Subject: plasma cutting table for full sheets

Hello,

We supply and install machines for small steel fabricators. They want a CNC plasma cutting table that takes a whole 1500 x 3000 mm sheet, and we can place 30 a year. Most are replacing hand cutting, so price matters a great deal. We want a sound machine at the lower end of the middle range.

The bed must carry a full sheet 20 mm thick, about 7000 N, with its top face no higher than 650 mm, excluding the sheet. The torch must reach the whole sheet and lift 50 mm clear of the thickest one. Thin sheet is cut at up to 8 m/min, with 2 m/s² at corners, and parts should be true within 0.5 mm over a metre.

Customers have a 60 A plasma source with a straight machine torch, barrel 30 mm and lead 16 mm, together 2 kg on the machine. The source takes a start contact and gives arc voltage divided 50:1. Jobs come from a PC by USB. The table has 230 V single phase and may draw 360 W.

The torch must find the sheet, follow it when it warps, and survive hitting a part that has tipped up. A stop must be in reach from both long sides, and resetting it must not restart anything.

Sites are cramped: 4.1 x 2.4 m of floor, with a 2 m aisle along one long side, and floors up to 20 mm out of level. The table comes in through a 900 mm door, in loads of at most 60 kg for two people, and must weigh under 500 kg in all. The air carries grinding dust. Slag must come out without unloading the bed. We fit the fume hood.

We assume you work as others in this trade do: your own sheet metal, welding, machining and paint shops, with outside suppliers for castings, mouldings, extrusions, electronics and standard parts.

Regards

# The design

## What the sheet and the site ask for

A 1500 x 3000 x 20 mm sheet weighs 1.5 x 3.0 x 0.02 x 7850 = 707 kg, so the bed carries 7000 N. The moving parts carry only a 2 kg torch and lead. The bed therefore needs strength, and the gantry needs low mass and straight guides.

The 60 kg limit rules out a base in one piece. The dust decides how the guides and electrics are closed.

## The main choices

| Choice | Taken | Alternative, and why it loses |
|---|---|---|
| Base | Four welded tube frames, bolted at the corners | One welded frame would weigh about 150 kg, far more than two people may carry |
| Long drive | Toothed belt each side | A 20 mm ball screw (17 mm root) over 3.1 m whirls at about 340 rpm: 3.4 m/min on a 10 mm lead. A rack needs a straight machined seat, which 2 mm tube doesn't offer |
| Gantry drive | A motor each side | Driven from one side, half of 35 kg at 2 m/s² lags 1850 mm away: 35 N x 1850 mm = 65 Nm of twist, on carriages whose outer rollers are only 84 mm apart |
| Slag | Dry trays | 100 mm of water over 3.4 x 1.7 m adds 580 kg and needs a sealed tank |
| Slats | Bowed strips | A straight crosswise cut could run along a straight slat for its whole length |

## A base that comes through the door

The base is 3500 x 1800 mm with its rim at 540 mm. The rails are 50 mm square tube, 2 mm thick, with 40 x 50 mm ribs every 500 mm in the long walls. The heavier long wall weighs about 52 kg: 23 kg of rails and posts, 7 kg of ribs, 20 kg of skin and 2 kg of fittings. M10 bolts join the corners. Sleeves welded through the tubes keep the bolts from crushing them.

Eight M12 jacks level the base. As set, 46 mm of each screw stands above its lock nut, ready to be run down to a low floor.

## Carrying 7000 N on thin tube

Six cross members, 40 x 60 x 2 mm, run from rib to rib. On them stand three combs, 465 mm apart, which hold 23 bowed slats and two short ones, 100 mm high, with tops at 580 mm. Each bowed slat strays 159 mm from a straight line, so a crosswise cut can follow it for about 190 mm at most.

The first cross member is worst, because the sheet overhangs it. It takes about 2250 N, or 750 N from each comb. The moment is 1125 x 840 - 750 x 465 = 596,000 Nmm. On a section modulus of 6150 mm³, less a screw hole, that gives about 100 MPa against a yield of 235 MPa. The same load sags it about 4 mm if its ends are taken as free. The torch follows the sheet's height, so I accept this.

Seven slag trays slide out through the far wall, whose bays are open below 310 mm. A tray is 1740 mm long with its lip, which suits the 2 m aisle.

## One belt module, used three times

Each module is an aluminium extrusion, 64 x 48 mm, with two 6 mm hardened rods rolled into it. Three grooved rollers carry the carriage, and an eccentric bush sets the middle one. Felts wipe the rods. The belt returns inside the profile, away from slag.

A year needs 30 x (2 x 3.165 + 1.72) = 242 m of this section, enough to share one die.

| Axis | Needed | Available |
|---|---|---|
| X, two motors | 35 kg x 2 m/s² = 70 N, plus friction | 195 N a side at 10 m/min |
| Y | 7 kg x 2 m/s² = 14 N, plus friction | 195 N at 10 m/min |
| Z | about 4 kg, 40 N | 135 N at 1.5 m/min |

The moving masses are estimates. At standstill a 1.8 Nm stepper through 4:1 at 95% on a 19.1 mm pulley radius gives 1.8 x 4 x 0.95 / 0.0191 = 358 N. A 10 mm AT5 belt with steel cords carries that. With 24 teeth, one turn moves 120 mm.

The beam is 40 x 80 x 2 mm tube. A 7 kg carriage at mid-span sags it 70 x 1850³ / (48 x 210,000 x 374,000) = 0.12 mm, before the Y profile helps.

## A torch that touches, follows and lets go

A 12 x 4 mm screw lifts the slide on two 12 mm rods. At about 35% efficiency it holds without a brake.

The torch holder floats 5 mm on two pins. When the nozzle meets the sheet, the holder rises, and a sensor switches after 3.5 mm. A height controller then follows the arc voltage.

Four magnets pull the torch clamp's three cones onto three balls. I estimate 240 N of pull. It acts 21.5 mm below the upper ball and the nozzle hangs 103 mm below that ball, so the clamp lets go from about 240 x 21.5 / 103 = 50 N at the nozzle. A second sensor stops the arc and the motion, and a wire tether catches the torch.

## Pieces and how they are made

Thirty tables a year favour cut, folded and welded steel, with drilling jigs but no moulds or dies beyond the one for the extrusion.

| Family | Material | Process and what it asks of the shape |
|---|---|---|
| Rails, posts, ribs, beam | S235 tube | Sawn and jig drilled; square or mitred ends, holes square to a face |
| Skins, covers, control box | DC01, 1.5 mm | Laser cut, folded where needed, painted |
| Combs, trays, runners | Galvanised DX51D | Laser cut and folded; no paint to burn or insulate |
| Slats | S235, 2.5 mm | Laser cut, long ones rolled to radius 1840; cheap to replace |
| Uprights, brackets, ears | S235, 2 to 6 mm | Laser cut and folded |
| Module profile | 6063-T6 | Extruded, sawn, lips rolled onto the rods |
| Heads, carriages, lifter blocks | 6061-T6; float block S235 | Milled; internal corners rounded for the cutter |
| Shafts, studs, bushes | C45, 11SMnPb30 | Turned |

Motors, gearboxes, belts, rollers, bearings, drag chains, drivers and supplies are bought; the torch is the customer's.

## Cables, dust and stopping

Two drag chains carry the torch lead and one trunk cable each. A free loop of lead takes up the lift. The control box hangs on the right end wall, with a foam gasket and a filter at each vent.

The four drivers take at most 48 V x 4.5 A = 216 W and the 24 V side 12 W. That leaves 132 W of the 360 W for losses.

Three latching stop buttons, one at each end of the gantry and one on the control box, are wired in series and drop the motor supply. A latch blocks steps and torch until a new start command, so a reset moves nothing.

## Putting it together and keeping it running

1. Weld and paint the frames, bolt the corners loosely, set in the cross members, tighten, level, and fit the combs and slats.
2. Build the belt modules on the bench, bolt them on and set them level in slotted brackets.
3. Fit uprights, beam and Y module, then square the gantry.
4. Add lifter, torch, boxes, chains and cables.
5. Slide in the slag trays.

Slats lift out by hand; the two short ones have four bolts each. A thin spanner resets the middle roller on the finished machine.

## Check against the brief

| Target | Verdict |
|---|---|
| 7000 N on the bed | Met: about 100 MPa in the worst cross member |
| Bed below 650 mm | Met: 580 mm, or 600 mm over a 20 mm dip |
| Reach 1500 x 3000 mm | Met: 1528 x 3009 mm between sensors, with the sheet's end 4 to 13 mm inside the left wall |
| 50 mm above a 20 mm sheet | Met: the nozzle lifts 57 mm clear. Fast moves keep it at 650 mm or lower, 50 mm over the sheet, and the lifter's plate ends at 660 mm, so a tipped part that stands lower than that meets the breakaway first. A taller one can meet the plate or the beam first when the gantry runs to the right. With the lifter 26 mm lower on its carriage, the plate would hang 650 - 634 = 16 mm below the nozzle |
| 8 m/min, 2 m/s² | Met on force at 10 m/min; masses to be weighed |
| 0.5 mm over a metre | To be tested; belt stretch and squareness decide it |
| 60 A torch, 30 mm barrel, 16 mm lead, 2 kg | Met on size and weight: the clamp is bored 30 mm, the chains are 19 mm high inside, and Z has 135 N for 40 N. The lead bends to a radius of about 50 mm over the gantry's top plate and 52 mm in the free loop; the buyer must say whether it stands that, or both bends must grow |
| Start contact, 50:1 voltage, USB | Met inside the control box; USB leaves the box by a round panel socket. The cable with the matching plug, and the one from the second socket to the source, aren't in the model yet and must be added |
| 230 V, 360 W | Met on the sum above; to be measured |
| Finds and follows the sheet | To be tested |
| Survives a tipped part | To be tested below 660 mm. Open above that: a contact strip ahead of plate and beam, wired to stop steps and torch, has to be worked out |
| Stops on both sides, no restart | Missed: each side has a button, but it rides with the gantry and can be 3 m from the operator. Before release, a latching pull-wire switch along each long side, clear of gantry, chain, trays and any sheet being loaded, must join the series. The wire's line and height, the arms that take its pull and the cables to the control box have still to be worked out, and the model has no such switches. The restart latch is to be tested |
| 4.1 x 2.4 m floor | Met: about 3.65 x 2.11 m, chain loop and buttons included |
| Floor 20 mm out | Met: 46 mm |
| 900 mm door, 60 kg loads | Met: the heaviest load is 52 kg and 540 mm high with its jacks |
| Under 500 kg | Met on an estimate of about 445 kg: frames 150, cross members, combs and slats 133, trays and runners 77, X modules 29, gantry 35, the rest 21 |
| Grinding dust | To be tested |
| Slag out with the bed loaded | Met: the trays' tops are at 142 mm, under bays open to 310 mm |
| Low to middle price | Not costed; parts and shop hours must be priced before release |

Two points that stay open, and a trade-off that I accept:

- At the left end the sheet overhangs its nearest slat by up to 250 mm in the middle, and at the right by about 150 mm. Small parts cut there can drop or tip. The right end needs one more bowed slat, and the left a third short one, 400 mm long to clear the other two, on a longer middle arm.
- The steppers run without encoders, so lost steps go unseen until the next homing. The control must check its position at the sensors between jobs, or the motors need encoders.
- The guide brackets share their bolts with the cross members. One screw at each end holds the member while a guide is reset.

design.py (build123d, millimetres) builds the pieces and their assembly, and ends with product, the parts list, where each made piece names the folder of its shop programs. Its other words: bodies: what moves as one, the first standing still; joins: how the copies of a body hold; joints: a tree, each at 0 in the pose drawn; stops: copies that meet at the end of a range; loops: pins that close a linkage; couples: gears, screws, belts and cables; cables: drawn only; order: each copy with the way it comes from, and how far; show: about six seconds of the product at work; carries: the load of its use; yearly: how many are made in a year; spec: the ratings, loads, sizes and flows of such a product; drives: what moves each axis; tools: tool points with their payload. Part 1 of 5:

FILE: design.py
"""CNC plasma cutting table for 1500 x 3000 sheet: slatted base, two belt modules for X, one for Y, and a screw lifter with a floating torch."""

import math
from collections import defaultdict, namedtuple
from functools import cache

from build123d import *


PX, NX, PY, NY, PZ, NZ = (1, 0, 0), (-1, 0, 0), (0, 1, 0), (0, -1, 0), (0, 0, 1), (0, 0, -1)
BOTH = (-1, 1)
ON, UNDER = (Align.CENTER, Align.CENTER, Align.MIN), (Align.CENTER, Align.CENTER, Align.MAX)

# A set of like holes: their mouths, the way the mouths face, diameter and depth.
# kind: drill, tap or ream; recess: a counterbore's diameter and depth; sink: a countersink's diameter.
Holes = namedtuple("Holes", "at way d depth kind blind recess sink pitch", defaults=("drill", False, None, None, None))
PITCH = {3: 0.5, 4: 0.7, 5: 0.8, 6: 1, 8: 1.25, 10: 1.5, 12: 1.75}
PILOT = 3.8  # for a tapping screw 4.8
PRESS, SLIP, LEAD_IN = 0.01, 0.03, 0.4
EDGE_BREAK, LONG_EDGE = 0.3, 35  # sheets too large to tumble are deburred by hand at the bench, so no machine has a step for it

# ---- Pose and travel
GANTRY_X, CARRIAGE_Y, TIP_Z = 970, 500, 595
X_TRAVEL, Y_TRAVEL, Z_TRAVEL, FLOAT_TRAVEL = (-1495, 1520), (-805, 765), (574, 657), 5
X_SENSORS, Y_SENSORS = [X_TRAVEL[0] - 3, X_TRAVEL[1] + 3], [Y_TRAVEL[0] + 25, Y_TRAVEL[1] - 5]  # each trips 6 before its middle

# ---- Walls: each is drawn flat, x along it, y up and z toward the inside of the table
BASE_L, BASE_W, RIM_Z, SILL_Z = 3500, 1800, 540, 20
TUBE, TUBE_WALL, TUBE_R, RIB_W = 50, 2, 4, 40
WALL_H, WALL_Z, END_L = RIM_Z - SILL_Z, (RIM_Z + SILL_Z) / 2, BASE_W - 2 * TUBE
RAIL_Y, RIB_L = (WALL_H - TUBE) / 2, WALL_H - 2 * TUBE
BAY = 500
RIB_X = [(k - 2.5) * BAY for k in range(6)]
END_RIB_X = [-280, 280]
SKIN_T = 1.5
SKIN_H, SKIN_L, END_SKIN_L = WALL_H - 8, BASE_L - 2 * TUBE - 1, END_L - 2 * SKIN_T - 1
INSIDE_X, INSIDE_Y = BASE_L / 2 - TUBE - SKIN_T, END_L / 2 - SKIN_T
FAR_SKIN_Z = 310  # below this the bays of the far wall are open
SKIN_PITCH = 230
LONG_TOP_X, LONG_LOW_X = [k * SKIN_PITCH for k in range(-7, 8)], [k * 800 for k in range(-2, 3)]
END_TOP_X, END_LOW_X = [(k - 3.5) * SKIN_PITCH for k in range(8)], [-780, 0, 780]
CORNER_BOLT = 192  # above and below the middle of the wall
POST_SLEEVE, RIB_SLEEVE, BEAM_SLEEVE = (11, 20), (7, 10), (9, 16)  # welded through the tubes and dressed flush, so that the bolts don't crush them
MODULE_Z, PROFILE_H = 374, 64
BRACKET_W, BRACKET_H, BRACKET_FOOT, BRACKET_T, BRACKET_BOLT, BOLT_PAIR = 40, 52, 28, 3, 39, 10.5
GUIDE_BOLT_Z = [MODULE_Z - BRACKET_BOLT, MODULE_Z + PROFILE_H + BRACKET_BOLT]
LEDGE, LEDGE_T, LEDGE_L, LEDGE_Z = 40, 3, 1690, SILL_Z + TUBE + 2  # the slag trays slide at this height, out over the far bottom rail
RUNNER_H, RUNNER_FLANGE, RUNNER_T, RUNNER_R, RUNNER_TAB = 40, 24, 1.5, 3, (30, 78)
RUNNER_SCREW_Z, SEAT_SCREW_Z, CROSS_SCREW_Z = [124, 140], 321, 362
RIB_SCREW_Z = [*RUNNER_SCREW_Z, SEAT_SCREW_Z, CROSS_SCREW_Z]
HANGER_SCREW_Z, TRAY_BRACKET_SCREW_Z = [204, 262], [158, 196]
BOX, BOX_H, BOX_WALL, BOX_FIX, BOX_ENTRY_Z, POST_BOX_Z = 72, 36, 2, 29, 23, 303


def rail_holes(places):
    return Holes([(x, 0, TUBE / 2) for x in places], PZ, PILOT, TUBE_WALL)


def box_post_holes(hand):
    return Holes([(hand * (POST_BOX_Z - WALL_Z) + s * BOX_FIX, 0, -TUBE / 2) for s in BOTH], NZ, 3.3, TUBE_WALL)


POST_HOLES = Holes([(s * CORNER_BOLT, 0, TUBE / 2) for s in BOTH], PZ, POST_SLEEVE[1] + 0.1, TUBE)
END_POST_HOLES = Holes([(s * CORNER_BOLT, TUBE / 2, 0) for s in BOTH], PY, POST_SLEEVE[1] + 0.1, TUBE)
RIB_HOLES = [Holes([(z - WALL_Z, s * BOLT_PAIR, TUBE / 2) for z in GUIDE_BOLT_Z for s in BOTH], PZ, RIB_SLEEVE[1] + 0.1, TUBE),
             rail_holes([z - WALL_Z for z in RIB_SCREW_Z])]
HANGER_RIB_HOLES = Holes([(z - WALL_Z, 0, -TUBE / 2) for z in HANGER_SCREW_Z], NZ, PILOT, TUBE_WALL)
TRAY_POST_HOLES = Holes([(z - WALL_Z, 0, -TUBE / 2) for z in TRAY_BRACKET_SCREW_Z], NZ, PILOT, TUBE_WALL)
CASE_FIX, BOND_AT = 150, (END_RIB_X[1], -110)
END_RIB_HOLES = Holes([(s * CASE_FIX, 0, -TUBE / 2) for s in BOTH], NZ, PILOT, TUBE_WALL)
LEDGE_HOLES = Holes([(x, LEDGE_Z - WALL_Z + RAIL_Y, 0) for x in END_LOW_X], NZ, 5.5, LEDGE_T)

# ---- Jacks
JACK_X, LUG_D, LUG_THREAD, FOOT_D, FOOT_T, FOOT_BOSS, FOOT_H = [-1650, -655, 655, 1650], 22, 26, 44, 5, 20, 14
FOOT_FLATS, FOOT_FLATS_Z = 24, 7  # for the spanner that levels the table
FAR_JACK_X = [RIB_X[k] for k in (0, 2, 3, 5)]  # at the ribs, out of the way of the slag trays

# ---- Bed
CROSS_W, CROSS_H, CROSS_TOP, CROSS_PLATE = 40, 60, 450, (60, 170, 8)
CROSS_L, CROSS_PLATE_Z = 2 * (INSIDE_Y - CROSS_PLATE[2]), sum(GUIDE_BOLT_Z) / 2
CROSS_PLATE_HOLES = Holes([(s * BOLT_PAIR, z - CROSS_PLATE_Z, CROSS_PLATE[2]) for z in GUIDE_BOLT_Z for s in BOTH], PZ, 6, CROSS_PLATE[2], "tap")
CROSS_PLATE_SCREW = Holes([(0, CROSS_SCREW_Z - CROSS_PLATE_Z, CROSS_PLATE[2])], PZ, 5.5, CROSS_PLATE[2])  # holds the member while the guide's bolts are slack
SLAT_COUNT, SLAT_PITCH, FIRST_SLAT, SLAT_TOP = 24, 119, -1579, 580
SLAT_H, SLAT_T, SLAT_R, SLAT_ARC = 100, 2.5, 1840, 48
STUB_L = 520  # the first row has only a short strip in each outer holder
STUB_LEG, STUB_GAP = 85, 72  # its legs straddle the holder and are bolted to the outrigger
SLAT_X = [FIRST_SLAT + k * SLAT_PITCH for k in range(SLAT_COUNT)]
HOLDER_Y, HOLDER_X, HOLDER_H, HOLDER_FOOT, HOLDER_T, HOLDER_SCREW = 465, (-1600, 1450), 70, 30, 3, 19
MIDDLE_HOLDER_START, SLANT = -1505, math.degrees(math.asin(HOLDER_Y / SLAT_R))
STUB_X, CROSS_Z = FIRST_SLAT + SLAT_R * (1 - math.cos(math.radians(SLANT))), CROSS_TOP - CROSS_H / 2
OUTRIGGER_X = RIB_X[0] - CROSS_W / 2  # three tubes carry the holders from the first cross member out to the first row
OUTRIGGER_L = OUTRIGGER_X - STUB_X - (SLAT_T / 2 + CROSS_PLATE[2]) / math.cos(math.radians(SLANT))
STUB_HOLES = Holes([(-SLAT_T / 2, y, CROSS_Z + x - SLAT_TOP + SLAT_H) for x, y, _ in CROSS_PLATE_HOLES.at], NX, 6.6, SLAT_T)
CROSS_HOLES = Holes([(k * HOLDER_Y - HOLDER_SCREW, 0, CROSS_H / 2) for k in (-1, 0, 1)], PZ, PILOT, TUBE_WALL)
PAN_L, PAN_H, PAN_T, PAN_R, PAN_LIP, PAN_PLAY = 1715, 70, 1, 3, 25, 4  # one tray to a bay
PAN_W, END_PAN_W = BAY - RIB_W - 2 * PAN_PLAY, INSIDE_X - RIB_X[-1] - RIB_W / 2 - 2 * PAN_PLAY
WORK, WORK_AT, WORK_TURN = (1080, 680, 3), (522, 302), -3

# ---- Belt module: x along it, its face toward -y, the pulleys' axes on y = 0, the motor side at z = 0
X_PROFILE, Y_PROFILE = (-1570, 1595), (-880, 840)
X_LENGTH, Y_LENGTH = X_PROFILE[1] - X_PROFILE[0], Y_PROFILE[1] - Y_PROFILE[0]
BACK, FACE, PROFILE_WALL = 25, -23, 2.5
TRACK_Z, TRACK_W, TRACK_FLOOR, ROD_D, ROD_Y, ROD_SPAN = 43, 26.5, -8, 6, -16.5, 28.5  # 42 mm roller track
ROD_GROOVE, ROD_LIP = 6.2, (1.3, 0.5)  # as extruded, each rod's groove is open and has a raised lip on either side
GROOVE_Z, GROOVE_FLOOR = (2.5, 22), -11
SLOT_Y, SLOT_MOUTH, SLOT_LIP, SLOT_W, SLOT_DEPTH = 10, 6.2, 2, 11.4, 6.4  # T-slot 6
PORT_Z, PORT_D, HEAD_DOWEL_Z, DOWEL_PORT_D = (43, 55), 4.2, 4, 3.7
BELT_Z, BELT_W, BELT_T, PULLEY_TEETH, BELT_PITCH, PULLEY_R = 16, 10, 1.5, 24, 5, 18.5  # AT5
HEAD_L, HEAD_LOW, HEAD_R, AXLE_X, IDLER_X, IDLER_SLOT_X = 56, -4, 2, 30, 27, 26
WINDOW, WINDOW_R, PLUG_SEAT, WINDOW_PLUG_T, PLUG_SQUEEZE = (45, 18), 6.5, (47, 20, 7.5), 2, 0.8
PASSAGE, PASSAGE_Y, PASSAGE_DEPTH, IDLER_PASSAGE = (7, 14, 3), 18.5, 14, (44, 16, 3.5)
WELL_D, WELL_Z = 42, 35
DRIVE_BEARING, STEADY_BEARING, DRIVE_BEARING_Z, GEAR_PILOT = (17, 30, 7), (17, 26, 5), (-2, 30), 26  # 6903 and 6803
IDLER_BEARING, IDLER_W, IDLER_RIM_R, IDLER_SLOT, IDLER_SHAFT_L, TENSION_Z = (10, 22, 6), 14, 20, (18.6, 10.1), 38, 14.5  # 6900
IDLER_SHAFT_D = IDLER_BEARING[0] - 0.01  # g6: the inner rings stand still under the belt's pull, so they slide on; the turning outer rings are pressed
IDLER_BORE, IDLER_SPACER, IDLER_SPACER_RIM = 19, (10.2, 13, 1.9), (18.4, 1)  # the rim centres the spacer in the pulley until the shaft is in
GEAR_SHAFT_D, GEAR_KEY, KEYWAY_TO, SHAFT_TOP, SHAFT_RELIEF, SHAFT_FLAT, RING_GROOVE = 10, 3, 6.4, 38.5, (13.5, 20), (8, 8), (16.2, 1.1)  # key DIN 6885, ring DIN 471
FLANGE, FLANGE_T, FLANGE_R, FLANGE_PILOT, FLANGE_SCREW = 60, 8, 4, 1.8, 15
GEARBOX_L, GEAR_RATIO = 38, 4
MOTOR, MOTOR_L, MOTOR_PILOT, MOTOR_BOLTS, MOTOR_SHAFT = 57, 76, 38.1, 47.14, 8  # NEMA 23
CARRIAGE_L, CARRIAGE_IN, CARRIAGE_T = 120, -24.5, 16
CARRIAGE_OUT = CARRIAGE_IN - CARRIAGE_T
ROLLER, ROLLER_X, ROLLER_REACH, ECCENTRIC = (8, 24, 11), 42, 14, 0.5  # LFR50/8-6
FIXED_ROLLER_Z, SET_ROLLER_Z = TRACK_Z - ROD_SPAN / 2 + ROLLER_REACH, TRACK_Z + ROD_SPAN / 2 - ROLLER_REACH
NUT_RECESS, STUD_L, STUD_THREAD, STUD_HEAD, STUD_SOCKET, SPACER_T = (21, 8), 28.5, 7.5, (12, 2), (4, 4), 2.5
BUSH_D, BUSH_L, BUSH_HEX, BUSH_HEAD = 12, 4.6, 17, 3
# On the finished machine a thin spanner goes in between carriage and profile and turns the eccentric; the conical washer's grip keeps it set.
SPANNER_BAY = (62, 31, 6.5)  # width, lower end, corners
PAD_L, PAD_Z, HEEL_Z, CLAMP_T, CLAMP_SCREW_X, CLAMP_SCREW_Z = 80, (3.5, 21.3), 10.8, 6, (-30, -10, 10, 30), 7.2
CLAMP_GROOVE, CLAMP_FLANK = (2.5, 1.3), 30  # for AT5 teeth, 2.5 at the tip, 3.6 at the root and 1.2 high; their flanks lean 25 degrees
MOUNT_X, MOUNT_Z, MOUNT_DOWEL_X, MOUNT_DOWEL_Z = 15, 47, 26, 27  # the screws stand wide enough to clear the middle nut
DOWEL_SLOT = (6, 5 + SLIP)  # one dowel locates in a hole; the other only clocks, in a slot that points at the first
FELT_T, FELT_FROM, WIPER_T, WIPER_SCREW_Y, WIPER_SCREW_Z = 3, -28, 7, -32.5, (TRACK_Z - 7.5, TRACK_Z + 7.5)
BUFFER_Y, KEY_HOLE = 16, 4.5


def square(half, z):
    return [(a * half, b * half, z) for a in BOTH for b in BOTH]


def profile_holes(length):
    return [holes for s in BOTH for holes in (Holes([(s * length / 2, 0, z) for z in PORT_Z], (s, 0, 0), 5, 14, "tap"),
                                              Holes([(s * length / 2, 0, HEAD_DOWEL_Z)], (s, 0, 0), 4 + SLIP, 8, "ream"))]


HEAD_SCREWS = Holes([(0, 0, z) for z in PORT_Z], NX, 5.5, 5)
HEAD_ACCESS = Holes([(HEAD_L, 0, z) for z in PORT_Z], PX, 9.5, HEAD_L - HEAD_SCREWS.depth, blind=True)
HEAD_DOWEL = Holes([(0, 0, HEAD_DOWEL_Z)], NX, 4 - 2 * PRESS, 7, "ream", True)
HEAD_BUFFERS = Holes([(0, s * BUFFER_Y, TRACK_Z) for s in BOTH], NX, 4, 8, "tap", True)
HEAD_FLANGE_HOLES = Holes([(AXLE_X + x, y, z) for x, y, z in square(FLANGE_SCREW, HEAD_LOW)], NZ, 4, BELT_Z - WINDOW[1] / 2 - HEAD_LOW + 0.5, "tap")
TENSION_HOLES = Holes([(HEAD_L, 0, BELT_Z + s * TENSION_Z) for s in BOTH], PX, 4.5, 22, recess=(8, 4.5))
IDLER_SHAFT_HOLES = Holes([(IDLER_BEARING[0] / 2, 0, s * TENSION_Z) for s in BOTH], PX, 4, IDLER_BEARING[0] + 0.1, "tap")
FLANGE_HOLES = Holes(square(FLANGE_SCREW, -FLANGE_T), NZ, 4.5, FLANGE_T, recess=(8, 4.5))
FLANGE_THREADS = Holes(square(MOTOR_BOLTS / 2, -FLANGE_T), NZ, 4, FLANGE_T, "tap")
ROLLER_HOLES = Holes([(s * ROLLER_X, CARRIAGE_OUT, FIXED_ROLLER_Z) for s in BOTH], NY, ROLLER[0], CARRIAGE_T, "ream", recess=NUT_RECESS)
BUSH_HOLE = Holes([(0, CARRIAGE_OUT, SET_ROLLER_Z)], NY, BUSH_D, CARRIAGE_T, "ream", recess=NUT_RECESS)
CLAMP_HOLES = Holes([(x, CARRIAGE_OUT, CLAMP_SCREW_Z) for x in CLAMP_SCREW_X], NY, 4.5, -PULLEY_R - CARRIAGE_OUT, recess=(8, 8))
MOUNT_HOLES = Holes([(s * MOUNT_X, CARRIAGE_OUT, MOUNT_Z) for s in BOTH], NY, 6, CARRIAGE_T, "tap")
MOUNT_DOWELS = Holes([(s * MOUNT_DOWEL_X, CARRIAGE_OUT, MOUNT_DOWEL_Z) for s in BOTH], NY, 5 - 2 * PRESS, CARRIAGE_T, "ream")
FLAG_HOLE = Holes([(0, -31, 0)], NZ, 4, 9.5, "tap", True)
WIPER_HOLES = [Holes([(s * CARRIAGE_L / 2, WIPER_SCREW_Y, z) for z in WIPER_SCREW_Z], (s, 0, 0), 3, 6, "tap", True) for s in BOTH]
WIPER_CAP_HOLES = Holes([(WIPER_SCREW_Y, z - TRACK_Z, 0) for z in WIPER_SCREW_Z], NZ, 3.4, WIPER_T)
CLAMP_THREADS = Holes([(x, -PULLEY_R, CLAMP_SCREW_Z) for x in CLAMP_SCREW_X], NY, 4, CLAMP_T, "tap")

# ---- Gantry: x from the middle of the uprights
X_MODULE_Y = BASE_W / 2 + BACK
UPRIGHT_Y, SENSOR_CABLE_Y = X_MODULE_Y - CARRIAGE_OUT, BASE_W / 2 + 7
UPRIGHT_W, UPRIGHT_FLANGE, UPRIGHT_LOW, PLATE_T, DECK_Z = 112, 30, 368, 4, 678
DECK_X, DECK_Y = (-78, 157), (-1056, -900)
BEAM_FACE, BEAM_W, BEAM_H, BEAM_L, BEAM_BOLT_Y = -49, 40, 80, 1936, (914, 946)
BEAM_X, BEAM_TOP = BEAM_FACE + BEAM_W / 2, DECK_Z + BEAM_H
Y_MODULE_X = BEAM_FACE - BACK
TAB_Y, TAB_W, TAB_REACH, TAB_T = (-820, -450, 0, 450, 820), 40, 30, 3
GROMMET_HOLE, BEAM_EYE_X, STOP_EYE = 16, -24, (-33, -850)  # the cables of the Y sensors and of the far stop button run inside the beam
BEAM_HOLES = [Holes([(s * y, 0, BEAM_H / 2) for y in BEAM_BOLT_Y for s in BOTH], PZ, BEAM_SLEEVE[1] + 0.1, BEAM_H),
              Holes([(y, 0, BEAM_H / 2) for y in TAB_Y], PZ, PILOT, TUBE_WALL),
              Holes([(y, BEAM_X - BEAM_EYE_X, BEAM_H / 2) for y in Y_SENSORS], PZ, GROMMET_HOLE, TUBE_WALL),
              Holes([(s * STOP_EYE[1], BEAM_X - STOP_EYE[0], -BEAM_H / 2) for s in BOTH], NZ, GROMMET_HOLE, TUBE_WALL)]
UPRIGHT_DOWEL = Holes([(-MOUNT_DOWEL_X, 0, MODULE_Z + MOUNT_DOWEL_Z)], PY, DOWEL_SLOT[1], PLATE_T, "ream")
UPRIGHT_SLOT = (MOUNT_DOWEL_X, 0, MODULE_Z + MOUNT_DOWEL_Z)
TROUGH_W, TROUGH_H, TROUGH_T, TROUGH_L = 64, 55, 2, 1780

# ---- Drag chains, shelf and cable tray
LINK_PITCH, LINK_W, LINK_H, LINK_INSIDE, LINK_PIN, LINK_NOSE, LINK_RANGE = 43, 50, 25, (38, 19), 6, 9, (0, 31)  # it locks straight, and so carries its upper run
LINK_SPLIT, LINK_EYE, CHAIN_RIDE = 22.1, LINK_PIN + 0.2, LINK_H / 2 + 0.2
SHELF_X, SHELF_Z, SHELF_W, SHELF_LIP, SHELF_T = (140, 1570), 298, 62, 20, 2
X_CHAIN_Y, X_CHAIN_START, X_CHAIN_END, X_LINKS, X_LINK_TURN = -990, 189, 140, 48, 23
Y_CHAIN_X, Y_CHAIN_START, Y_CHAIN_END, Y_LINKS, Y_LINK_TURN = BEAM_FACE + BEAM_W + TROUGH_W / 2, 80, 125, 30, 21
LEAD_D, X_TRUNK_D, Y_TRUNK_D, LEAD_LANE, TRUNK_LANE, CONDUIT_X = 16, 10, 8, 9, -12, 62
SADDLE_L, SADDLE_W, SADDLE_H, SADDLE_BOLT, SADDLE_GRIP = 12, 37.4, 11, -3, 0.6
EAR_L, EAR_T, EAR_PIVOT, EAR_SCREWS, EAR_SADDLE = 34, 3, 23, [(4, -8), (4, 8)], -9
EAR_W, SADDLE_SPACER_H = LINK_W + 0.6 + 2 * EAR_T, EAR_PIVOT - EAR_T - SADDLE_H
EAR_HOLES = [Holes([(0, s * EAR_W / 2, EAR_PIVOT)], (0, s, 0), 6, EAR_T, "tap") for s in BOTH]
ANCHOR_X, ANCHOR_T, ANCHOR_SCREWS, ANCHOR_SADDLE = (-42, -15), 2, [(-22, -9), (-22, 9)], -35
ANCHOR_W = 2 * (LINK_SPLIT + 0.2 + ANCHOR_T)
HANGER_W, HANGER_T, HANGER_ARMS, TRAY_BRACKET_W, TRAY_BRACKET_T = 40, 6, (50, 114), 30, 5
TRAY_X, TRAY_Y, TRAY_Z, TRAY_W, TRAY_H, TRAY_T, TRAY_LID_H = (208, 1793), -930, 139, 40, 35, 1, 10
TIE_X, TRAY_EXIT_X, TRAY_EXIT_Z, TRAY_FIX_X = (332, 1623), 1772, 158, [*RIB_X[3:], (BASE_L - TUBE) / 2]
HANGER_THREAD = Holes([(0, TRAY_Y + BASE_W / 2, TRAY_Z - HANGER_T)], NZ, 5, HANGER_T, "tap")
TRAY_BRACKET_THREAD = Holes([(0, TRAY_Y + BASE_W / 2, TRAY_Z - TRAY_BRACKET_T)], NZ, 5, TRAY_BRACKET_T, "tap")
TORCH_PLUG, WORK_PLUG, WORK_LUG_X = (-1800, -600, 20), (-1800, -350, 13), 1435  # the lug lies beyond the reach of the torch
WORK_LEAD_Y, WORK_LEAD_Z = -HOLDER_Y - HOLDER_SCREW, CROSS_TOP + HOLDER_T + 4.5
GANTRY_BOXES = [(-18, -1011), (54.5, -1011)]
DECK_THREADS = Holes([(x + s * BOX_FIX, y, PLATE_T / 2) for x, y in GANTRY_BOXES for s in BOTH], PZ, 4, PLATE_T, "tap")
BOARD_T = 1.6
JUNCTION_BOARD, JUNCTION_Z, JUNCTION_SCREWS = 60, 8.4, [(-24, -24), (24, 24), (-24, 24), (24, -24)]
SOCKET, SOCKET_POLES, SOCKET_PITCH = (29.4, 7.2, 21), 8, 3.5
# In a junction box each cable comes in over a low terminal, and its cores turn in the free middle of the box into the terminal's side.
TERMINAL, TERMINAL_POLES, TERMINAL_R, TRUNK_BLOCK = (35, 7.6, 9), 10, 23, 40
DECK_EYES = Holes([(GANTRY_BOXES[1][0] + 12, GANTRY_BOXES[1][1] + s * 25, PLATE_T / 2) for s in (1, -1)], PZ, 10, PLATE_T, "ream")  # bushed, under the trunk box
DECK_STOP, BUTTON_HOLE, DECK_EARTH = (125, -922), 22.3, (115, -1038)  # a stop button rides at each end of the gantry, 700 above the floor

# ---- Lifter: x from the face of the Y carriage, y from its middle, z from the floor
LIFTER_X = Y_MODULE_X + CARRIAGE_OUT
LIFTER_W, LIFTER_PLATE_T, SCREW_X, Z_ROD_Y, Z_ROD_D, Z_ROD_L = 80, 5, -27, 24, 12, 170
COVER_FRONT, COVER_T, COVER_Z, COVER_SLOT = -52, 1.5, (716, 902), (26, 820)
BLOCK_FRONT, BLOCK_W, BLOCK_R = -49, LIFTER_W - 2 * COVER_T, 2
TOE_Z, CROWN_Z, ROD_SEAT = (662, 676), (824, 876), 11.1  # the plate ends 10 above a nozzle that is 50 clear of the thickest sheet
SCREW_BEARING, SCREW_BEARING_Z, SCREW_SHOULDER_D, SCREW_D, SCREW_LEAD = (8, 16, 5), (827, 832), 13, 12, 4  # 688; Tr12x4
BEARINGS_TOP, WELL_FLOOR, BORE_GROOVE = SCREW_BEARING_Z[1] + SCREW_BEARING[2], 839.5, (16.6, 1.1)  # snap ring SB 16
Z_MOTOR, Z_MOTOR_L, Z_MOTOR_PILOT, Z_MOTOR_BOLTS, Z_MOTOR_SHAFT = 42, 40, 22, 31, 5  # NEMA 17
SLIDE_X, SLIDE_W, SLIDE_Z, SLIDE_R, NOSE_X, NOSE_W = (-44, -8), 74, (698, 756), 3, -54, 22
BUSHING, NUT_D, NUT_SCREW = (12, 19, 28), 18, 12.5  # KH1228
TORCH_X, TORCH_D, TORCH_TOP = -88, 30, 980
SENSOR_L, SENSOR_GAP = 50, 0.5
LEDGE_PLATE_Z, LEDGE_PLATE_T, LEDGE_PLATE_Y, LEDGE_PLATE_X, LEDGE_PLATE_H = 837, 4, (-40, 100), (90, 168), 36
MAST_X, MAST_Y, MAST_TOP, MAST_FLANGES = (62, 168), 100, 912, (30, 45)
LIFTER_BOX, SHELF_EYE, SHELF_EARTH = (52, 12), (50, 66), (138, 50)
LIFTER_CHAIN_X = Y_CHAIN_X - LIFTER_X

CROWN_REAR = Holes([(-LIFTER_PLATE_T, s * 28, 858) for s in BOTH], PX, 5, 14, "tap", True)
CROWN_SIDES = [Holes([(-40, s * BLOCK_W / 2, z) for z in (832, 868)], (0, s, 0), 4, 8, "tap", True) for s in BOTH]
CROWN_MOTOR = Holes([(SCREW_X + x, y, z) for x, y, z in square(Z_MOTOR_BOLTS / 2, CROWN_Z[0])], NZ, 3.4, CROWN_Z[1] - CROWN_Z[0], recess=(6.5, 31))
CROWN_ACCESS = Holes([(BLOCK_FRONT, 6, z) for z in (849, 866)], NX, 5, SCREW_X - BLOCK_FRONT, blind=True)  # to the coupling's clamp screws
TOE_REAR = Holes([(-LIFTER_PLATE_T, s * 11, sum(TOE_Z) / 2) for s in BOTH], PX, 5, 13, "tap", True)
SLIDE_NUT_HOLES = Holes([(SCREW_X + s * NUT_SCREW, 0, SLIDE_Z[1]) for s in BOTH], PZ, 3, 8, "tap", True)
NOSE_HOLES = Holes([(NOSE_X, 0, z) for z in (718, 746)], NX, 5, 10, "tap", True)
LIFTER_MOUNT = Holes([(-LIFTER_PLATE_T, s * MOUNT_X, BEAM_TOP - MOUNT_Z) for s in BOTH], NX, 6.6, LIFTER_PLATE_T, sink=13.5)
LIFTER_DOWEL = Holes([(0, -MOUNT_DOWEL_X, BEAM_TOP - MOUNT_DOWEL_Z)], PX, DOWEL_SLOT[1], LIFTER_PLATE_T, "ream")
LIFTER_SLOT = (0, MOUNT_DOWEL_X, BEAM_TOP - MOUNT_DOWEL_Z)
LIFTER_SENSOR = Holes([(-LIFTER_PLATE_T, 0, 812)], NX, 8, LIFTER_PLATE_T, "tap", pitch=1)
LIFTER_BOX_HOLES = Holes([(LIFTER_BOX[0], LIFTER_BOX[1] + s * BOX_FIX, LEDGE_PLATE_Z) for s in BOTH], PZ, 4, LEDGE_PLATE_T, "tap")
MAST_FOOT = [(x, MAST_Y - 21) for x in (80, 150)]

# ---- Torch holder: x and y from the torch's axis
FLOAT_W, BAR_X, BAR_Z, NECK_W, NECK_TOP = 86, (20, NOSE_X - TORCH_X), (708, 722), 20, 756
PIN_X, PIN_Y, PIN_D, PIN_L, PIN_SEAT, FLOAT_BUSH = sum(BAR_X) / 2, 35, 8, 60, 2, (10, 12)
FLOAT_X, FLOAT_Z, SEAT_GAP = (BAR_X[0] - 1, BAR_X[1] + 1), (BAR_Z[0] + PIN_SEAT - PIN_L, BAR_Z[0] - FLOAT_TRAVEL), 0.3
CLAMP_X, CLAMP_Z, CLAMP_W, CLAMP_SLIT, PINCH_X = (-29, FLOAT_X[0] - SEAT_GAP), (FLOAT_Z[0], 704), 68, 2, -22
# Four magnets of alternate poles draw the clamp's three cones onto three balls with about 240 N; the faces stay clear.
# The seat holds 5 Nm: 16 N where the lead enters the torch. From about 50 N at the nozzle the clamp comes off.
MAGNET, MAGNET_AT, MAGNET_GAP, GRIP_Z = (18, 5), (18.5, 10), 0.1, sum(FLOAT_Z) / 2  # the steel under the magnets is masked from the paint
BALL_D, BALL_SUNK, BALL_AT = 5, 0.7, [(-28, FLOAT_Z[0] + 5), (28, FLOAT_Z[0] + 5), (0, FLOAT_Z[1] - 5)]
CONE_D = BALL_D * math.sqrt(2) - 2 * (BALL_SUNK + SEAT_GAP)
SEAT_SENSOR, SEAT_CABLE_X, SENSOR_Y = (6.5, 12), 29, 22.5  # it sees the clamp from the middle of the magnets, where their fields cancel
FLOAT_BAY_X, FLOAT_BAY_Y, FLOAT_BAY_Z, FLOAT_BAY_R = 26.5, (-26, 13), 669, 6.5  # room for its cable and for the slide's nose

BAR_SCREWS = Holes([(BAR_X[0], y, z) for _, y, z in NOSE_HOLES.at], NX, 5.5, BAR_X[1] - BAR_X[0], recess=(9.5, 5.5))
BAR_PINS = Holes([(PIN_X, s * PIN_Y, BAR_Z[0]) for s in BOTH], NZ, 6, BAR_Z[1] - BAR_Z[0], "tap")
BAR_SENSOR = Holes([(PIN_X, SENSOR_Y, BAR_Z[0])], NZ, 8, BAR_Z[1] - BAR_Z[0], "tap", pitch=1)
BAR_CABLE = Holes([(SEAT_CABLE_X, -SENSOR_Y, BAR_Z[0])], NZ, 6, BAR_Z[1] - BAR_Z[0], "ream")
BAR_TETHER = Holes([(PIN_X, -NECK_W / 2, 732)], NY, 5, 9, "tap", True)
FLOAT_BUSH_HOLES = Holes([(PIN_X, s * PIN_Y, FLOAT_Z[1]) for s in BOTH], PZ, FLOAT_BUSH[0] - 2 * PRESS, FLOAT_Z[1] - FLOAT_Z[0], "ream")
CLAMP_MAGNETS = Holes([(CLAMP_X[1], a * MAGNET_AT[0], GRIP_Z + b * MAGNET_AT[1]) for a in BOTH for b in BOTH], PX, MAGNET[0] + 0.1,
                      MAGNET[1] + MAGNET_GAP - SEAT_GAP, blind=True)
CLAMP_CONES = [(CLAMP_X[1], y, z) for y, z in BALL_AT]
FLOAT_BALLS = Holes([(FLOAT_X[0], y, z) for y, z in BALL_AT], NX, BALL_D + 0.1, BALL_D / 2 + BALL_SUNK, blind=True)
FLOAT_SENSOR = Holes([(FLOAT_X[0], 0, GRIP_Z)], NX, SEAT_SENSOR[0] + 0.1, FLOAT_BAY_X - FLOAT_X[0])
PINCH_HOLES = Holes([(PINCH_X, -CLAMP_W / 2, z) for z in (CLAMP_Z[0] + 10, CLAMP_Z[1] - 10)], NY, 5.5, (CLAMP_W - CLAMP_SLIT) / 2)
PINCH_THREADS = Holes([(x, -y, z) for x, y, z in PINCH_HOLES.at], PY, 5, PINCH_HOLES.depth, "tap")

# ---- Control box on the right end wall: x across the table, y up, z out from the wall
CASE, CASE_T, CASE_LID_H = (640, 340, 120), 1.5, 22
GASKET_W, GASKET_T, GASKET_GAP = 10, 3, 2
LID_Z = CASE[2] + GASKET_GAP + CASE_T
CASE_LID_SCREWS = [(x, CASE[2] - 11) for x in (-200, 200)]
# Each unit: its middle, its size, and the reach of its two fixing lugs along y.
UNITS = {"Stepper driver": ([(-230 + 50 * k, -40) for k in range(4)], (34, 100, 75), 56),
         "Motor supply": ([(-140, 96)], (215, 115, 30), 63),
         "Control supply": ([(50, 100)], (99, 82, 30), 46),
         "Contactor": ([(160, 100)], (45, 58, 57), 34),
         "Height controller": ([(205, -40)], (60, 70, 30), 40),
         "Terminal strip": ([(-155, -128)], (194, 24, 45), 17)}
MAIN_BOARD, MAIN_BOARD_AT, MAIN_BOARD_Z = (150, 100), (60, -35), 8
MAIN_BOARD_SCREWS = [(x, y) for x in (-70, 0, 70) for y in (-45, 45)]
BOARD_SOCKETS = {"supply": (-35, 41, 0), "plasma": (68, 20, 90), "sensors": (-35, -41, 0), "X drivers": (-68, 20, 90), "Y and Z drivers": (-68, -20, 90)}
USB_AT = (30, -48)
GLAND_X, GLAND_Z, SOCKET_X = (-230, -155, -80), 36, (90, 205)
FAN, FAN_AT, FAN_BOLTS = (80, 25), (-40, 53), 71.5
FILTER, FILTER_MAT, FILTER_FLANGE, FILTER_COVER_T = 84, (64, 8), 2, 1.5
INLET, INLET_AT, INLET_EARTH_AT, EARTH_AT, LID_EARTH_AT = (48, 28), (100, 50), (295, 55), (240, 140), (280, 140)
TOOTHED_T, RING_T, RING_L = 0.6, 0.8, 15
EARTH_RINGS = {"gantry": 180, "frame": 90, "lid": 45, "Control supply": 0, "Motor supply": -45}  # fanned out on the case's stud
BUTTONS = {"Stop button": (235, 90), "Reset button": (235, 30)}

# ---- Standard parts: head or nut diameter (or width across flats), height, key
CAP = {3: (5.5, 3, 2.5), 4: (7, 4, 3), 5: (8.5, 5, 4), 6: (10, 6, 5)}
BUTTON = {3: (5.7, 1.65, 2), 4: (7.6, 2.2, 2.5), 5: (9.5, 2.75, 3), 6: (10.5, 3.3, 4)}
HEX_HEAD = {6: (10, 4), 8: (13, 5.3), 10: (16, 6.4)}
NUT = {5: (8, 4.7), 6: (10, 5.2), 8: (13, 6.8), 10: (16, 8.4), 12: (18, 10.8)}
WASHER = {8: (8.2, 18, 1.4), 10: (10.2, 22, 1.6)}  # contact washers, whose teeth bite through the paint and bond the pieces; drawn flat
SPRING_WASHER = (8.4, 18, 2)  # DIN 6796, pressed flat


# ======== Features that many pieces share

def half_section(points):
    """The outline (radius, z) of a turned piece."""
    with BuildSketch(Plane.XZ) as outline:
        with BuildLine():
            Polyline(*points, close=True)
        make_face()
    return outline.sketch


def folded(plane, points, t, r=None):
    """The section of sheet t thick whose middle runs through the points; each bend has an inside radius of r, or else of t."""
    r = r or t
    with BuildSketch(plane) as strip:
        with BuildLine():
            path = [Vector(*p) for p in points]
            normals = [(b - a).normalized().rotate(Axis.Z, 90) * t / 2 for a, b in zip(path, path[1:])]
            shifts = [normals[0], *(a + b for a, b in zip(normals, normals[1:])), normals[-1]]
            Polyline(*[p + s for p, s in zip(path, shifts)], *[p - s for p, s in zip(path, shifts)][::-1], close=True)
        make_face()
        for corner, shift, a, b in zip(path[1:], shifts[1:], normals, normals[1:]):
            inward = shift * math.copysign(1, a.cross(b).Z)
            fillet(strip.vertices().sort_by_distance(corner + inward)[0], r)
            fillet(strip.vertices().sort_by_distance(corner - inward)[0], r + t)
    return strip.sketch


def channel(plane, width, height, t, r=None):
    """A folded U that stands on the plane's x axis; a negative height hangs it."""
    side, web = (width - t) / 2, math.copysign(t / 2, height)
    return folded(plane, [(-side, height), (-side, web), (side, web), (side, height)], t, r)


def break_edges(sheet, t, size):
    """Chamfers both sides of each long cut of a sheet t thick; a size of 0 leaves it as it comes from the laser."""
    raw = []
    for face in sheet.faces():
        sides = [edge for edge in face.edges() if abs(edge.length - t) > 0.01]
        if len(face.edges()) - len(sides) == 2 and sum(edge.length for edge in sides) > 2 * LONG_EDGE:
            raw += sides
    if size:
        chamfer(raw, size)


def block(x, y, z, mode=Mode.ADD):
    with Locations((sum(x) / 2, sum(y) / 2, sum(z) / 2)):
        Box(abs(x[1] - x[0]), abs(y[1] - y[0]), abs(z[1] - z[0]), mode=mode)


def patch(x, y, radius=0, mode=Mode.ADD):
    with Locations((sum(x) / 2, sum(y) / 2)):
        if radius:
            RectangleRounded(abs(x[1] - x[0]), abs(y[1] - y[0]), radius, mode=mode)
        else:
            Rectangle(abs(x[1] - x[0]), abs(y[1] - y[0]), mode=mode)


def boss(d, z, *centres, mode=Mode.ADD):
    with Locations(*[(x, y, min(z)) for x, y, *_ in centres or [(0, 0)]]):
        Cylinder(d / 2, abs(z[1] - z[0]), align=ON, mode=mode)


def bore(d, z, *centres):
    boss(d, z, *centres, mode=Mode.SUBTRACT)


def facing(point, way):
    return Plane(point, z_dir=way).location


def lead_in(d, way, *mouths):
    with Locations(*[facing(p, way) for p in mouths]):
        Cone(d / 2 - LEAD_IN, d / 2 + LEAD_IN, 2 * LEAD_IN, align=UNDER, mode=Mode.SUBTRACT)


def seat(d, z, *centres):
    """A bore from z[0] to z[1], with a lead-in at z[0]."""
    bore(d, z, *centres)
    lead_in(d, PZ if z[0] > z[1] else NZ, *[(x, y, z[0]) for x, y in centres or [(0, 0)]])


def drill(*sets):
    for holes in sets:
        with Locations(*[facing(p, holes.way) for p in holes.at]):
            Cylinder(holes.d / 2, holes.depth, align=UNDER, mode=Mode.SUBTRACT)
            if holes.blind and holes.kind == "tap":
                Cylinder((holes.d - PITCH[holes.d]) / 2, holes.depth + 2 * PITCH[holes.d], align=UNDER, mode=Mode.SUBTRACT)
            if holes.blind and holes.kind == "ream":
                Cylinder(round(holes.d - 0.2, 1) / 2, holes.depth + 1, align=UNDER, mode=Mode.SUBTRACT)
            if holes.recess:
                Cylinder(holes.recess[0] / 2, holes.recess[1], align=UNDER, mode=Mode.SUBTRACT)
            if holes.sink:
                Cone(1, holes.sink / 2, holes.sink / 2 - 1, align=UNDER, mode=Mode.SUBTRACT)


def dowel_slot(mouth, along, way, depth):
    with BuildSketch(Plane(mouth, along, way)) as outline:
        SlotOverall(*DOWEL_SLOT)
    extrude(outline.sketch, -depth, mode=Mode.SUBTRACT)


def hexagon(flats, z, mode=Mode.ADD):
    with BuildSketch(Plane.XY.offset(min(z))) as outline:
        RegularPolygon(flats / 2, 6, major_radius=False)
    extrude(outline.sketch, abs(z[1] - z[0]), mode=mode)


def steel_tube(length, width, height, *holes, mitred=False):
    """Rectangular tube along x; mitres leave its long side at +y."""
    with BuildPart() as tube:
        with BuildSketch(Plane.YZ):
            RectangleRounded(width, height, TUBE_R)
            RectangleRounded(width - 2 * TUBE_WALL, height - 2 * TUBE_WALL, TUBE_R - TUBE_WALL, mode=Mode.SUBTRACT)
        extrude(amount=length / 2 + mitred, both=True)
        for s in BOTH if mitred else ():
            split(bisect_by=Plane((s * (length - width) / 2, 0, 0), z_dir=(-s, 1, 0)))
        drill(*holes)
    return tube.part


def pan(length, width, height, t, r, lip=0):
    """A floor with four walls folded up corner to corner, the far one with a lip. The welds that close the corners aren't drawn"""
    up, side, relief = math.copysign(1, height), (width - t) / 2, r + t + 0.5
    floor, rim, flat = up * t / 2, height - up * t / 2, (up * relief, height)
    ending = [(side, rim), (side + lip, rim)] if lip else [(side, height)]
    extrude(channel(Plane.XZ, length, height, t, r), width / 2 - relief, both=True)
    extrude(folded(Plane.YZ, [(-side, height), (-side, floor), (side, floor), *ending], t, r), length / 2 - relief, both=True)
    x, y = length / 2 - t - 0.2, width / 2 - t - 0.2
    for s in BOTH:
        block((s * length / 2, s * (length / 2 - t)), (-y, y), flat)
        block((-x, x), (s * width / 2, s * (width / 2 - t)), (flat[0], height - flat[0]) if lip and s > 0 else flat)


def sleeve(inside, outside, length):
    with BuildPart() as part:
        Cylinder(outside / 2, length, align=ON)
        Hole(inside / 2)
    return part.part


# ======== Standard parts

@cache
def make_cap_screw(d, length):
    head, height, key = CAP[d]
    with BuildPart() as screw:
        boss(head, (0, height))
        boss(d, (-length, 0))
        hexagon(key, (0.45 * height, height), Mode.SUBTRACT)
    return screw.part


@cache
def make_button_screw(d, length):
    head, height, key = BUTTON[d]
    with BuildPart() as screw:
        revolve(half_section([(0, -length), (d / 2, -length), (d / 2, 0), (head / 2, 0), (0.45 * head, 0.4 * height), (0.62 * key, height), (0, height)]))
        hexagon(key, (0.3 * height, height), Mode.SUBTRACT)
    return screw.part


@cache
def make_countersunk_screw(d, length):
    with BuildPart() as screw:
        revolve(half_section([(0, -length), (d / 2, -length), (d / 2, -0.62 * d), (1.12 * d, 0), (0, 0)]))
        hexagon(BUTTON[d][2], (-0.44 * d, 0), Mode.SUBTRACT)
    return screw.part


@cache
def make_hex_bolt(d, length):
    with BuildPart() as bolt:
        hexagon(HEX_HEAD[d][0], (0, HEX_HEAD[d][1]))
        boss(d, (-length, 0))
    return bolt.part


@cache
def make_set_screw(d, length):
    with BuildPart() as screw:
        boss(d, (-length, 0))
        hexagon(d / 2, (-0.6 * d, 0), Mode.SUBTRACT)
    return screw.part


@cache
def make_threaded_rod(d, length):
    with BuildPart() as rod:
        boss(d, (-length, 0))
    return rod.part


@cache
def make_tapping_screw(d, length):
    with BuildPart() as screw:
        revolve(half_section([(0, -length), (0.1 * d, -length), (d / 2, 0.8 * d - length), (d / 2, 0), (0.95 * d, 0), (0.95 * d, 0.48 * d), (0.63 * d, 0.83 * d), (0, 0.83 * d)]))
        hexagon(0.6 * d, (0.4 * d, d), Mode.SUBTRACT)
    return screw.part


@cache
def make_nut(d, height=None):
    with BuildPart() as nut:
        hexagon(NUT[d][0], (0, height or NUT[d][1]))
        Hole(d / 2)
    return nut.part


@cache
def make_lock_nut(d):
    with BuildPart() as nut:
        hexagon(NUT[d][0], (0, NUT[d][1]))
        boss(0.85 * NUT[d][0], (0, NUT[d][1] + 0.3 * d))
        Hole(d / 2)
    return nut.part


@cache
def make_washer(d):
    return sleeve(*WASHER[d])


@cache
def make_conical_washer():
    return sleeve(*SPRING_WASHER)


@cache
def make_pin(d, length):
    with BuildPart() as pin:
        Cylinder(d / 2, length, align=ON)
        chamfer(pin.edges().filter_by(GeomType.CIRCLE), min(LEAD_IN, length / 15))
    return pin.part


@cache
def make_ball():
    with BuildPart() as ball:
        Sphere(BALL_D / 2)
    return ball.part


@cache
def make_bearing_ring(size, outer):
    inside, outside, width = size
    parting = inside + 0.32 * (outside - inside)
    return sleeve(parting + 0.1, outside, width) if outer else sleeve(inside, parting, width)


@cache
def make_slot_nut():
    with BuildPart() as nut:
        block((-7, 7), (-5.5, 5.5), (-SLOT_LIP - 4, -SLOT_LIP))
        block((-7, 7), (-2.95, 2.95), (-SLOT_LIP, -0.4))
        Hole(2.5)
    return nut.part


# ======== Base

@cache
def make_long_top_rail():
    return steel_tube(BASE_L, TUBE, TUBE, rail_holes(LONG_TOP_X), mitred=True)


def make_long_bottom_rail():
    return steel_tube(BASE_L, TUBE, TUBE, rail_holes(LONG_LOW_X), mitred=True)


def make_far_bottom_rail():
    return steel_tube(BASE_L, TUBE, TUBE, mitred=True)


@cache
def make_end_top_rail():
    return steel_tube(END_L, TUBE, TUBE, rail_holes(END_TOP_X), mitred=True)


@cache
def make_end_bottom_rail():
    return steel_tube(END_L, TUBE, TUBE, rail_holes(END_LOW_X), mitred=True)


@cache
def make_corner_post():
    return steel_tube(WALL_H, TUBE, TUBE, POST_HOLES, mitred=True)


def make_near_box_post():
    return steel_tube(WALL_H, TUBE, TUBE, POST_HOLES, box_post_holes(1), TRAY_POST_HOLES, mitred=True)


def make_far_box_post():
    return steel_tube(WALL_H, TUBE, TUBE, POST_HOLES, box_post_holes(-1), mitred=True)


@cache
def make_end_post():
    return steel_tube(WALL_H, TUBE, TUBE, END_POST_HOLES, mitred=True)


@cache
def make_post_sleeve():
    return sleeve(*POST_SLEEVE, TUBE)


@cache
def make_rib_sleeve():
    return sleeve(*RIB_SLEEVE, TUBE)


@cache
def make_rib():
    return steel_tube(RIB_L, RIB_W, TUBE, *RIB_HOLES)


@cache
def make_hanger_rib():
    return steel_tube(RIB_L, RIB_W, TUBE, *RIB_HOLES, HANGER_RIB_HOLES)


@cache
def make_end_rib():
    return steel_tube(RIB_L, RIB_W, TUBE, END_RIB_HOLES)


def wall_sheet(length, edge_break, top, low, ribs=(), grommets=(), edge=-SKIN_H / 2):
    with BuildPart() as sheet:
        with BuildSketch():
            patch((-length / 2, length / 2), (edge, SKIN_H / 2))
            with Locations(*[(x, RAIL_Y) for x in top], *[(x, -RAIL_Y) for x in low], *[(x, z - WALL_Z) for x in ribs for z in RIB_SCREW_Z if z - WALL_Z > edge]):
                Circle(3, mode=Mode.SUBTRACT)
            for x in ribs:
                with Locations(*[(x + s * BOLT_PAIR, z - WALL_Z) for z in GUIDE_BOLT_Z for s in BOTH]):
                    Circle(4, mode=Mode.SUBTRACT)
            for centre in grommets:
                with Locations(centre):
                    Circle(GROMMET_HOLE / 2, mode=Mode.SUBTRACT)
        extrude(amount=SKIN_T)
        break_edges(sheet, SKIN_T, edge_break)
    return sheet.part


def make_near_wall_sheet(edge_break=EDGE_BREAK):
    return wall_sheet(SKIN_L, edge_break, LONG_TOP_X, LONG_LOW_X, RIB_X)


def make_far_wall_sheet(edge_break=EDGE_BREAK):
    return wall_sheet(SKIN_L, edge_break, LONG_TOP_X, (), RIB_X, edge=FAR_SKIN_Z - WALL_Z)


def make_end_wall_sheet(edge_break=EDGE_BREAK):
    return wall_sheet(END_SKIN_L, edge_break, END_TOP_X, END_LOW_X)


def make_right_wall_sheet(edge_break=EDGE_BREAK):  # the work lead passes through it
    return wall_sheet(END_SKIN_L, edge_break, END_TOP_X, END_LOW_X, grommets=[(-WORK_LEAD_Y, WORK_LEAD_Z - WALL_Z)])


@cache
def make_jack_lug():
    with BuildPart() as lug:
        boss(LUG_D, (0, TUBE))
        chamfer(lug.edges().sort_by(Axis.Z)[0], 1)
        Hole(6)
        bore(13, (0, TUBE - LUG_THREAD))
    return lug.part


@cache
def make_jack_foot():
    with BuildPart() as foot:
        revolve(half_section([(6, 0), (FOOT_D / 2, 0), (FOOT_D / 2, FOOT_T), (FOOT_BOSS / 2, FOOT_H), (6, FOOT_H)]))
        for s in BOTH:
            block((-FOOT_D, FOOT_D), (s * FOOT_FLATS / 2, s * FOOT_D), (FOOT_FLATS_Z, FOOT_H), Mode.SUBTRACT)
    return foot.part


@cache
def make_ledge():
    with BuildPart() as ledge:
        with BuildSketch(Plane.YZ):
            patch((0, LEDGE), (0, LEDGE_T))
            patch((0, LEDGE_T), (0, LEDGE))
        extrude(amount=LEDGE_L / 2, both=True)
        drill(LEDGE_HOLES)
    return ledge.part


@cache
def make_tray_runner(edge_break=EDGE_BREAK):  # a hat section from rib to rib, whose flanges carry the trays on either side
    t, (tab_w, tab_h) = RUNNER_T, RUNNER_TAB
    side, crown, near, far = (RIB_W - t) / 2, RUNNER_H - 1.5 * t, t / 2 - INSIDE_Y, (END_L - t) / 2
    hat = [(-side - RUNNER_FLANGE, -t / 2), (-side, -t / 2), (-side, crown), (side, crown), (side, -t / 2), (side + RUNNER_FLANGE, -t / 2)]
    with BuildPart() as runner:
        extrude(folded(Plane.XZ.offset(-near - RUNNER_R - t), hat, t, RUNNER_R), far - near - 2 * (RUNNER_R + t), dir=PY)
        extrude(folded(Plane.YZ, [(near, tab_h), (near, crown), (far, crown), (far, tab_h)], t, RUNNER_R), tab_w / 2, both=True)
        drill(Holes([(0, -INSIDE_Y, z - LEDGE_Z) for z in RUNNER_SCREW_Z], NY, 5.5, END_L))
        break_edges(runner, t, edge_break)
    return runner.part


def slag_tray(width, edge_break):
    with BuildPart() as tray:
        pan(width, PAN_L, PAN_H, PAN_T, PAN_R, PAN_LIP)
        break_edges(tray, PAN_T, edge_break)
    return tray.part


@cache
def make_slag_tray(edge_break=EDGE_BREAK):
    return slag_tray(PAN_W, edge_break)


@cache
def make_end_slag_tray(edge_break=EDGE_BREAK):
    return slag_tray(END_PAN_W, edge_break)


@cache
def make_cross_tube():
    return steel_tube(CROSS_L, CROSS_W, CROSS_H, CROSS_HOLES)

@cache
def make_outrigger():
    with BuildPart() as tube:
        add(steel_tube(2 * (OUTRIGGER_L + CROSS_W), CROSS_W, CROSS_H))
        split(bisect_by=Plane.YZ)
        split(bisect_by=Plane((OUTRIGGER_L, 0, 0), z_dir=Vector(NX).rotate(Axis.Z, -SLANT)))
    return tube.part


@cache
def make_cross_plate():
    with BuildPart() as plate:
        with BuildSketch():
            RectangleRounded(*CROSS_PLATE[:2], 5)
            with Locations((0, SEAT_SCREW_Z - CROSS_PLATE_Z)):  # this notch sits on the head of a screw in the rib
                Circle(4.6, mode=Mode.SUBTRACT)
        extrude(amount=CROSS_PLATE[2])
        drill(CROSS_PLATE_HOLES, CROSS_PLATE_SCREW)
    return plate.part


def slat_holder(y, start, edge_break):
    """The comb that the slats cross at y; away from the middle they cross it at a slant."""
    slant = math.asin(y / SLAT_R)
    shift, slot = SLAT_R * (1 - math.cos(slant)), round(SLAT_T / math.cos(slant) + HOLDER_T * math.tan(slant) + 0.5, 1)
    with BuildPart() as holder:
        angle = [(0, HOLDER_H), (0, HOLDER_T / 2), (-HOLDER_FOOT, HOLDER_T / 2)]
        extrude(folded(Plane.YZ.offset(start), angle, HOLDER_T), HOLDER_X[1] - start, dir=PX)
        with Locations(*[(x + shift, 0, SLAT_TOP - SLAT_H - CROSS_TOP) for x in SLAT_X]):
            Box(slot, 2 * HOLDER_T, HOLDER_H, align=ON, mode=Mode.SUBTRACT)
        bore(5.5, (0, HOLDER_T), *[(x, -HOLDER_SCREW) for x in [WORK_LUG_X, *RIB_X]])
        break_edges(holder, HOLDER_T, edge_break)
    return holder.part


def make_middle_holder(edge_break=EDGE_BREAK):
    return slat_holder(0, MIDDLE_HOLDER_START, edge_break)


@cache
def make_side_holder(edge_break=EDGE_BREAK):
    return slat_holder(HOLDER_Y, HOLDER_X[0], edge_break)


@cache
def make_slat():
    with BuildPart() as slat:
        with BuildSketch(Plane.XZ):
            patch((0, SLAT_T), (0, SLAT_H))
        revolve(axis=Axis((-SLAT_R, 0, 0), PZ), revolution_arc=SLAT_ARC)
        break_edges(slat, SLAT_T, EDGE_BREAK)
    return slat.part


@cache
def make_short_slat(edge_break=EDGE_BREAK):
    with BuildPart() as slat:
        with BuildSketch(Plane.YZ):
            patch((-STUB_L / 2, STUB_L / 2), (0, SLAT_H))
            for s in BOTH:
                patch((s * STUB_GAP / 2, s * CROSS_PLATE[1] / 2), (-STUB_LEG, 0))
        extrude(amount=SLAT_T / 2, both=True)
        drill(STUB_HOLES)
        break_edges(slat, SLAT_T, edge_break)
    return slat.part


def make_cable_lug():
    with BuildPart() as lug:
        with BuildSketch():
            patch((-14, 6), (-6, 6), 4)
            Circle(2.65, mode=Mode.SUBTRACT)
        extrude(amount=2)
        with Locations(facing((-10, 0, 4.5), NX)):
            Cylinder(4.4, 16, align=ON)
    return lug.part


def make_work_plug():
    with BuildPart() as plug:
        revolve(half_section([(0, 0), (7, 0), (13, 25), (13, 60), (4.5, 60), (4.5, 75), (0, 75)]))
    return plug.part


def make_steel_sheet():
    with BuildPart() as sheet:
        Box(*WORK, align=ON)
    return sheet.part


@cache
def make_guide_bracket():
    with BuildPart() as bracket:
        angle = [(-BRACKET_T / 2, BRACKET_H), (-BRACKET_T / 2, BRACKET_T / 2), (-BRACKET_FOOT, BRACKET_T / 2)]
        extrude(folded(Plane.YZ, angle, BRACKET_T), BRACKET_W / 2, both=True)
        with BuildSketch(Plane.XZ):
            with Locations(*[(s * BOLT_PAIR, BRACKET_BOLT) for s in BOTH]):
                SlotOverall(9.6, 6.6, rotation=90)  # the guide is levelled in these slots
        extrude(amount=BRACKET_T, mode=Mode.SUBTRACT)
        bore(5.5, (0, BRACKET_T), (0, SLOT_Y - BACK))
    return bracket.part


# ======== Belt module

@cache
def profile_section():
    wall = PROFILE_WALL
    with BuildSketch() as hollow:  # the belt returns through here
        patch((TRACK_FLOOR + 3, BACK - wall), (wall, PROFILE_H - wall))
        patch((GROOVE_FLOOR + wall, 0), (wall, GROOVE_Z[1] + 4))
        for z in (0, PROFILE_H - SLOT_DEPTH - 2):
            patch((SLOT_Y - SLOT_W / 2 - 2, BACK), (z, z + SLOT_DEPTH + 2), mode=Mode.SUBTRACT)
        patch((GROOVE_FLOOR, SLOT_Y), (0, SLOT_DEPTH + 2), mode=Mode.SUBTRACT)
        patch((TRACK_FLOOR, 5), (PORT_Z[0] - 4.5, PORT_Z[0] + 4.5), 3, Mode.SUBTRACT)
        patch((TRACK_FLOOR, 5), (PORT_Z[1] - 4.5, PROFILE_H), 3, Mode.SUBTRACT)
    with BuildSketch() as profile:
        patch((FACE, BACK), (0, PROFILE_H), 1)
        add(hollow.sketch, mode=Mode.SUBTRACT)
        patch((FACE - 2, TRACK_FLOOR), (TRACK_Z - TRACK_W / 2, TRACK_Z + TRACK_W / 2), 1, Mode.SUBTRACT)
        patch((FACE - 2, GROOVE_FLOOR), GROOVE_Z, 1, Mode.SUBTRACT)
        with Locations(*[(ROD_Y, TRACK_Z + s * ROD_SPAN / 2) for s in BOTH]):
            Circle(ROD_D / 2, mode=Mode.SUBTRACT)
        for z, s in ((0, 1), (PROFILE_H, -1)):
            patch((SLOT_Y - SLOT_MOUTH / 2, SLOT_Y + SLOT_MOUTH / 2), (z, z + s * SLOT_LIP), mode=Mode.SUBTRACT)
            patch((SLOT_Y - SLOT_W / 2, SLOT_Y + SLOT_W / 2), (z + s * SLOT_LIP, z + s * SLOT_DEPTH), mode=Mode.SUBTRACT)
        with Locations(*[(0, z) for z in PORT_Z]):
            Circle(PORT_D / 2, mode=Mode.SUBTRACT)
        with Locations((0, HEAD_DOWEL_Z)):
            Circle(DOWEL_PORT_D / 2, mode=Mode.SUBTRACT)
    return profile.sketch


@cache
def extruded_section():
    """The section before the lips are rolled down on the rods."""
    width, height = ROD_LIP
    with BuildSketch() as profile:
        add(profile_section())
        for s in BOTH:
            wall = TRACK_Z + s * TRACK_W / 2
            patch((ROD_Y - ROD_GROOVE / 2 - width, ROD_Y + ROD_GROOVE / 2 + width), (wall, wall - s * height))
        with Locations((ROD_Y, TRACK_Z)):
            SlotCenterToCenter(ROD_SPAN, ROD_GROOVE, rotation=90, mode=Mode.SUBTRACT)
    return profile.sketch


def module_profile(length, section=profile_section):
    with BuildPart() as profile:
        extrude(Plane.YZ * section(), length / 2, both=True)
        drill(*profile_holes(length))
    return profile.part


@cache
def make_x_profile():
    return module_profile(X_LENGTH)


def make_y_profile():
    return module_profile(Y_LENGTH)
